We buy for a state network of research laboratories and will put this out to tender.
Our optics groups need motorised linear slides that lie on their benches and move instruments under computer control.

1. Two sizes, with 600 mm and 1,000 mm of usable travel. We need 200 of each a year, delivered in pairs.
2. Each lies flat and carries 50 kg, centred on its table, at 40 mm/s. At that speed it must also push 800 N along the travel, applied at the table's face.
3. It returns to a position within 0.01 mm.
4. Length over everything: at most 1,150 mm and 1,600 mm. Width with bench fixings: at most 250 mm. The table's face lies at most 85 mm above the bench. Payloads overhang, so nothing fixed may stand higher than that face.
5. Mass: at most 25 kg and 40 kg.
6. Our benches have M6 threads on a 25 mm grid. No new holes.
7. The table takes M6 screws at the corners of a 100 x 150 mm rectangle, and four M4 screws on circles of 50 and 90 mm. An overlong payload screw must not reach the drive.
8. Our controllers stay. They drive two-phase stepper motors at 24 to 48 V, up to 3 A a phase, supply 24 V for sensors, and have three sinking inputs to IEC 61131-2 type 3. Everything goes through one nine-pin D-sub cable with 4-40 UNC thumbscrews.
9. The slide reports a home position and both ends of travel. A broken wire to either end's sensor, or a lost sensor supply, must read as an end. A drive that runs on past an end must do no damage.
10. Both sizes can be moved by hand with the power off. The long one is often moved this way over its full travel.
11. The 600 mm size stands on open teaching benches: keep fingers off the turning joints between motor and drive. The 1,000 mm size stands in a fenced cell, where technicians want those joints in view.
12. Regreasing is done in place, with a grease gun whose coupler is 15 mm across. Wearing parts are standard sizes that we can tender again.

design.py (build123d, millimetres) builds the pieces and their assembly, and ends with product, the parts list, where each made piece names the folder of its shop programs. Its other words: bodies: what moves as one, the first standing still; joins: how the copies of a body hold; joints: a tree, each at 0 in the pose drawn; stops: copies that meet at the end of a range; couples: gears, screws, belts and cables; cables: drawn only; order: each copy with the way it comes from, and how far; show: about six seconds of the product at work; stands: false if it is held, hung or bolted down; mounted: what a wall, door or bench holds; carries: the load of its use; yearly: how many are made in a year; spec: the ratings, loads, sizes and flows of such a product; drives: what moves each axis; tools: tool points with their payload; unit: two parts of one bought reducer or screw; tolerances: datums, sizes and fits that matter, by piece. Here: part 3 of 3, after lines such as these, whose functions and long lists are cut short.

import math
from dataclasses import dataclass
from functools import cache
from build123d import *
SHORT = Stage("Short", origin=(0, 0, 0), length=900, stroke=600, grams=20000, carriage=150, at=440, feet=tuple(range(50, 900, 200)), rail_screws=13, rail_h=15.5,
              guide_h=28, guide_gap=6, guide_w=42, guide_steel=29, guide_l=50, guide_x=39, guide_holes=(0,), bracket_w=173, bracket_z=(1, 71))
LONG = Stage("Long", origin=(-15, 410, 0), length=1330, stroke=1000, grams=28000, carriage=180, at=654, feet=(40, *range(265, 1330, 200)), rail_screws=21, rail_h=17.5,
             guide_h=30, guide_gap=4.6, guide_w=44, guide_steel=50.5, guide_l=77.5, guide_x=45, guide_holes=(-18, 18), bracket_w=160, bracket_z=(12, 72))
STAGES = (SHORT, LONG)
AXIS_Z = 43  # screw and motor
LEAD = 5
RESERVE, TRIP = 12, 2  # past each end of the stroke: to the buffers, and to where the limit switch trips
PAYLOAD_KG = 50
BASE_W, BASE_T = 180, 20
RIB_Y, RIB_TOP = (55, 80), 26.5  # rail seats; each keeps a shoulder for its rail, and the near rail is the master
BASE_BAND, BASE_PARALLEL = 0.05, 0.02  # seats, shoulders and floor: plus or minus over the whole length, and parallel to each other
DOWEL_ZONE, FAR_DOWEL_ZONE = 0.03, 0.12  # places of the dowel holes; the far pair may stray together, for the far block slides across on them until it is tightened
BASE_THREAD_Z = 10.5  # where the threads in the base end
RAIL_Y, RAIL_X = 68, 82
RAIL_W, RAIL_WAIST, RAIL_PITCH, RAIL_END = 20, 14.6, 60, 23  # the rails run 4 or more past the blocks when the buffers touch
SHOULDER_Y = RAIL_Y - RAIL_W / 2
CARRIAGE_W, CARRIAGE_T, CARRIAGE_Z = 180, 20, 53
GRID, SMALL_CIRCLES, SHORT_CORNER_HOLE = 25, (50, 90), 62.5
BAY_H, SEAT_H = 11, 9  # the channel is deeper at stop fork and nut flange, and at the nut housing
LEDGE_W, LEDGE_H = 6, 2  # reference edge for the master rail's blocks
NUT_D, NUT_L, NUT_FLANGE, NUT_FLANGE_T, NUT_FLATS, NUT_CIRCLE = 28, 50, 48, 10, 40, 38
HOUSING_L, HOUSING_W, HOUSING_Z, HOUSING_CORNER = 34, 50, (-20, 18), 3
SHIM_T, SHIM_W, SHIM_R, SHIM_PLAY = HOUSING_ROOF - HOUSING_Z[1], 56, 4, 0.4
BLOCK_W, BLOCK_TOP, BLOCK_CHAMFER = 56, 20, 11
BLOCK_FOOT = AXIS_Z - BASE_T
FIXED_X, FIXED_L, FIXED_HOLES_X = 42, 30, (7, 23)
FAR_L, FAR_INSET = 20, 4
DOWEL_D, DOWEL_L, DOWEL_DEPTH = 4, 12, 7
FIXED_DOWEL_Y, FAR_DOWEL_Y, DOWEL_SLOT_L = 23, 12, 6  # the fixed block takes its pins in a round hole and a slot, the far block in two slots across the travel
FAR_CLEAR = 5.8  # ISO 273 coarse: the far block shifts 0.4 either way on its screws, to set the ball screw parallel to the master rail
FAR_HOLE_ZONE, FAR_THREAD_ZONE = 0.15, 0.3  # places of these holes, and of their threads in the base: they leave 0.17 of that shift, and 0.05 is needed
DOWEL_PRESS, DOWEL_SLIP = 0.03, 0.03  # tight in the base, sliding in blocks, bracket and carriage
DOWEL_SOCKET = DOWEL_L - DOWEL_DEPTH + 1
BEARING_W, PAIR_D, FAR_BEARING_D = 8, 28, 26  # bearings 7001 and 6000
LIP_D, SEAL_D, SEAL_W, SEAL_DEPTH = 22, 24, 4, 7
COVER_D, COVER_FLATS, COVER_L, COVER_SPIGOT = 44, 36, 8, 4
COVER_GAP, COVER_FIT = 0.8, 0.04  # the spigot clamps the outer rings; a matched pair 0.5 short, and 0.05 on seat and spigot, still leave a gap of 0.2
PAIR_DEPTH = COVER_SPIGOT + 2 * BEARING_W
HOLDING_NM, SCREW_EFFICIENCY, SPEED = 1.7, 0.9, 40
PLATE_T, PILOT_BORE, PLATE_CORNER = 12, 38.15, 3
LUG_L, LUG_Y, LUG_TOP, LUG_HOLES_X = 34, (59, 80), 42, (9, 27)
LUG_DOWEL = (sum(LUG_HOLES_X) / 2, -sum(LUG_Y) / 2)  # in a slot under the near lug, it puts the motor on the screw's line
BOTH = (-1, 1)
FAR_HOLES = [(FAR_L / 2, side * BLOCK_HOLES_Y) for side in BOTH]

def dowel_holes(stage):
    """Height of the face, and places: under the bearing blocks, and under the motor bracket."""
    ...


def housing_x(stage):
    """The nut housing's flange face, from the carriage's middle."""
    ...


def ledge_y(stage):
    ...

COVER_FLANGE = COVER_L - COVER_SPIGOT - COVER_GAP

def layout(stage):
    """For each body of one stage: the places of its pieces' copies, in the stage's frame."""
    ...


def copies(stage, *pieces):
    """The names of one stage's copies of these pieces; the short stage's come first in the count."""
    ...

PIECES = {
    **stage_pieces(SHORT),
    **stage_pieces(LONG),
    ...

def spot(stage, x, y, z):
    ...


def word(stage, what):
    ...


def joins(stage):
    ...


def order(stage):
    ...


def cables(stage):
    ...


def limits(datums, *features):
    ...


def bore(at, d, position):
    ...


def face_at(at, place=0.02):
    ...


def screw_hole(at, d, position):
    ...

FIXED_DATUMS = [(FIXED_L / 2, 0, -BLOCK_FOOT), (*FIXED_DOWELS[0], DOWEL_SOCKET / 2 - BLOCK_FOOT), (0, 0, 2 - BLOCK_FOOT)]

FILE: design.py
FAR_DATUMS = [(FAR_L / 2, 0, -BLOCK_FOOT), ((FAR_L - DOWEL_D - DOWEL_SLIP) / 2, -FAR_DOWEL_Y, DOWEL_SOCKET / 2 - BLOCK_FOOT), (FAR_L / 2, -BLOCK_W / 2, -BLOCK_FOOT / 2)]


def stage_limits(stage):
    """Seats, shoulders, floor and dowel holes of a base are cut in one set-up, and so are all faces under a carriage."""
    own, x, wall = stage.name, stage.length / 2, (stage.seat + RIB_TOP) / 2
    seats = [(x, side * (RAIL_Y + RAIL_W / 4), stage.seat) for side in BOTH]
    dowels = [bore((*at, top - DOWEL_DEPTH / 2), DOWEL_D - DOWEL_PRESS, DOWEL_ZONE if at[0] < x else FAR_DOWEL_ZONE) for top, holes in dowel_holes(stage) for at in holes]
    threads = [screw_hole((stage.far_x + u, v, (BASE_T + BASE_THREAD_Z) / 2), 5, FAR_THREAD_ZONE) for u, v in FAR_HOLES]
    slot = (LUG_DOWEL[0], LUG_DOWEL[1] + (DOWEL_D + DOWEL_SLIP) / 2, stage.seat + DOWEL_SOCKET / 2)
    return {
        f"{own} base": limits([(x, 0, 0), (x, -SHOULDER_Y, wall), (0, 0, BASE_T / 2)], *[face_at(at, BASE_BAND) for at in (*seats, (x, SHOULDER_Y, wall), (x, 0, BASE_T))], *dowels, *threads),
        f"{own} carriage": limits([(0, -RAIL_Y, 0), (0, ledge_y(stage), -LEDGE_H / 2), (-stage.carriage / 2, RAIL_Y, CARRIAGE_T / 2)],
                                  face_at((0, RAIL_Y, 0)), face_at((housing_x(stage) - HOUSING_L / 2, GRID / 2, SEAT_H)), face_at((GRID / 2, 0, CARRIAGE_T), 0.03)),
        f"{own} motor bracket": limits([(LUG_L / 2, RAIL_Y, stage.seat), (0, 0, BASE_T - 2), slot], bore((-PLATE_T / 2, 0, AXIS_Z), PILOT_BORE, 0.03)),
    }


TOLERANCES = {
    **stage_limits(SHORT),
    **stage_limits(LONG),
    "Fixed block": limits(FIXED_DATUMS, bore((PAIR_DEPTH / 2, 0, 0), PAIR_D, 0.02), face_at((PAIR_DEPTH, 0, (PAIR_D + LIP_D) / 4), 0.05)),
    "Far block": limits(FAR_DATUMS, bore((FAR_L / 2, 0, 0), FAR_BEARING_D, 0.02), *[screw_hole((*at, -BLOCK_FOOT / 2), FAR_CLEAR, FAR_HOLE_ZONE) for at in FAR_HOLES]),
    "Bearing cover": limits([((PAIR_D + LIP_D) / 4, 0, COVER_L), (0, (PAIR_D - COVER_FIT) / 2, COVER_L - COVER_SPIGOT / 2)], face_at(((PAIR_D + COVER_FLATS) / 4, 0, COVER_FLANGE), 0.05)),
    "Nut housing": limits([(HOUSING_L / 2, 0, HOUSING_Z[1]), (0, 0, HOUSING_Z[0] + 2)], bore((HOUSING_L / 2, 0, 0), NUT_D, 0.03)),
    "Housing shim": limits([(HOUSING_L / 2, 0, 0)], face_at((HOUSING_L / 2, 0, SHIM_T), 0.005)),
}
STALL_N = round(2 * math.pi * HOLDING_NM * SCREW_EFFICIENCY / (LEAD / 1000), -2)  # half of it is left at top speed

product = {
    "name": "Motorised ball-screw linear stages, 600 and 1000 mm stroke",
    "yearly": 200,
    "pieces": PIECES,
    "bodies": {"frame": [copy for stage in STAGES for copy in copies(stage, *layout(stage)["frame"])],
               **{word(stage, body): copies(stage, *layout(stage)[body]) for stage in STAGES for body in ("slider", "spindle")}},
    "joins": [join for stage in STAGES for join in joins(stage)],
    "joints": [joint for stage in STAGES for joint in (
        {"name": word(stage, "slide"), "type": "slide", "on": "frame", "moves": word(stage, "slider"), "at": spot(stage, stage.at, 0, AXIS_Z), "axis": [1, 0, 0], "range": stage.travel},
        {"name": word(stage, "screw"), "type": "hinge", "on": "frame", "moves": word(stage, "spindle"), "at": spot(stage, FIXED_X + FIXED_L / 2, 0, AXIS_Z), "axis": [1, 0, 0]})],
    "stops": [{"joint": word(stage, "slide"), "at": end, "between": [buffer, block]}
              for stage in STAGES for end, buffer, block in zip(stage.travel, copies(stage, "Buffer")[::2], copies(stage, "Fixed block", "Far block"))],
    "couples": [{"follows": word(stage, "screw"), "drive": word(stage, "slide"), "ratio": -360 / LEAD, "between": copies(stage, f"{stage.name} ball screw", f"{stage.name} ball nut"), "unit": True} for stage in STAGES],
    "drives": [{"joint": word(stage, "slide"), "by": copies(stage, "Motor stator", "Motor rotor"), "rated": STALL_N / 2, "peak": STALL_N, "speed": SPEED, "brake": False} for stage in STAGES],
    "tools": [{"on": f"{stage.name} carriage-1", "at": spot(stage, stage.at, 0, CARRIAGE_Z + CARRIAGE_T), "payload_kg": PAYLOAD_KG} for stage in STAGES],
    "carries": [{"on": [f"{stage.name} carriage-1"], "newtons": 10 * PAYLOAD_KG} for stage in STAGES],
    "cables": [cable for stage in STAGES for cable in cables(stage)],
    "order": [step for stage in STAGES for step in order(stage)],
    "show": [
        {"move": {"short slide": SHORT.travel[0] + RESERVE, "long slide": LONG.travel[1] - RESERVE}, "seconds": 1.5},
        {"move": {"short slide": SHORT.travel[1] - RESERVE, "long slide": LONG.travel[0] + RESERVE}, "seconds": 3},
        {"move": {"short slide": 0, "long slide": 0}, "seconds": 1.5},
    ],
    "stands": False,
    # The user's M6 bolts hold the clamps, and the clamps press the bases onto the bench; bench and bolts are left out
    "mounted": [copy for stage in STAGES for copy in copies(stage, f"{stage.name} base", "Foot clamp")],
    "tolerances": TOLERANCES,
    "spec": {"grams": sum(stage.grams for stage in STAGES), "volts": 24, "mates": [["Short motor bracket-1", "NEMA 23"], ["Long motor bracket-1", "NEMA 23"]]},
}
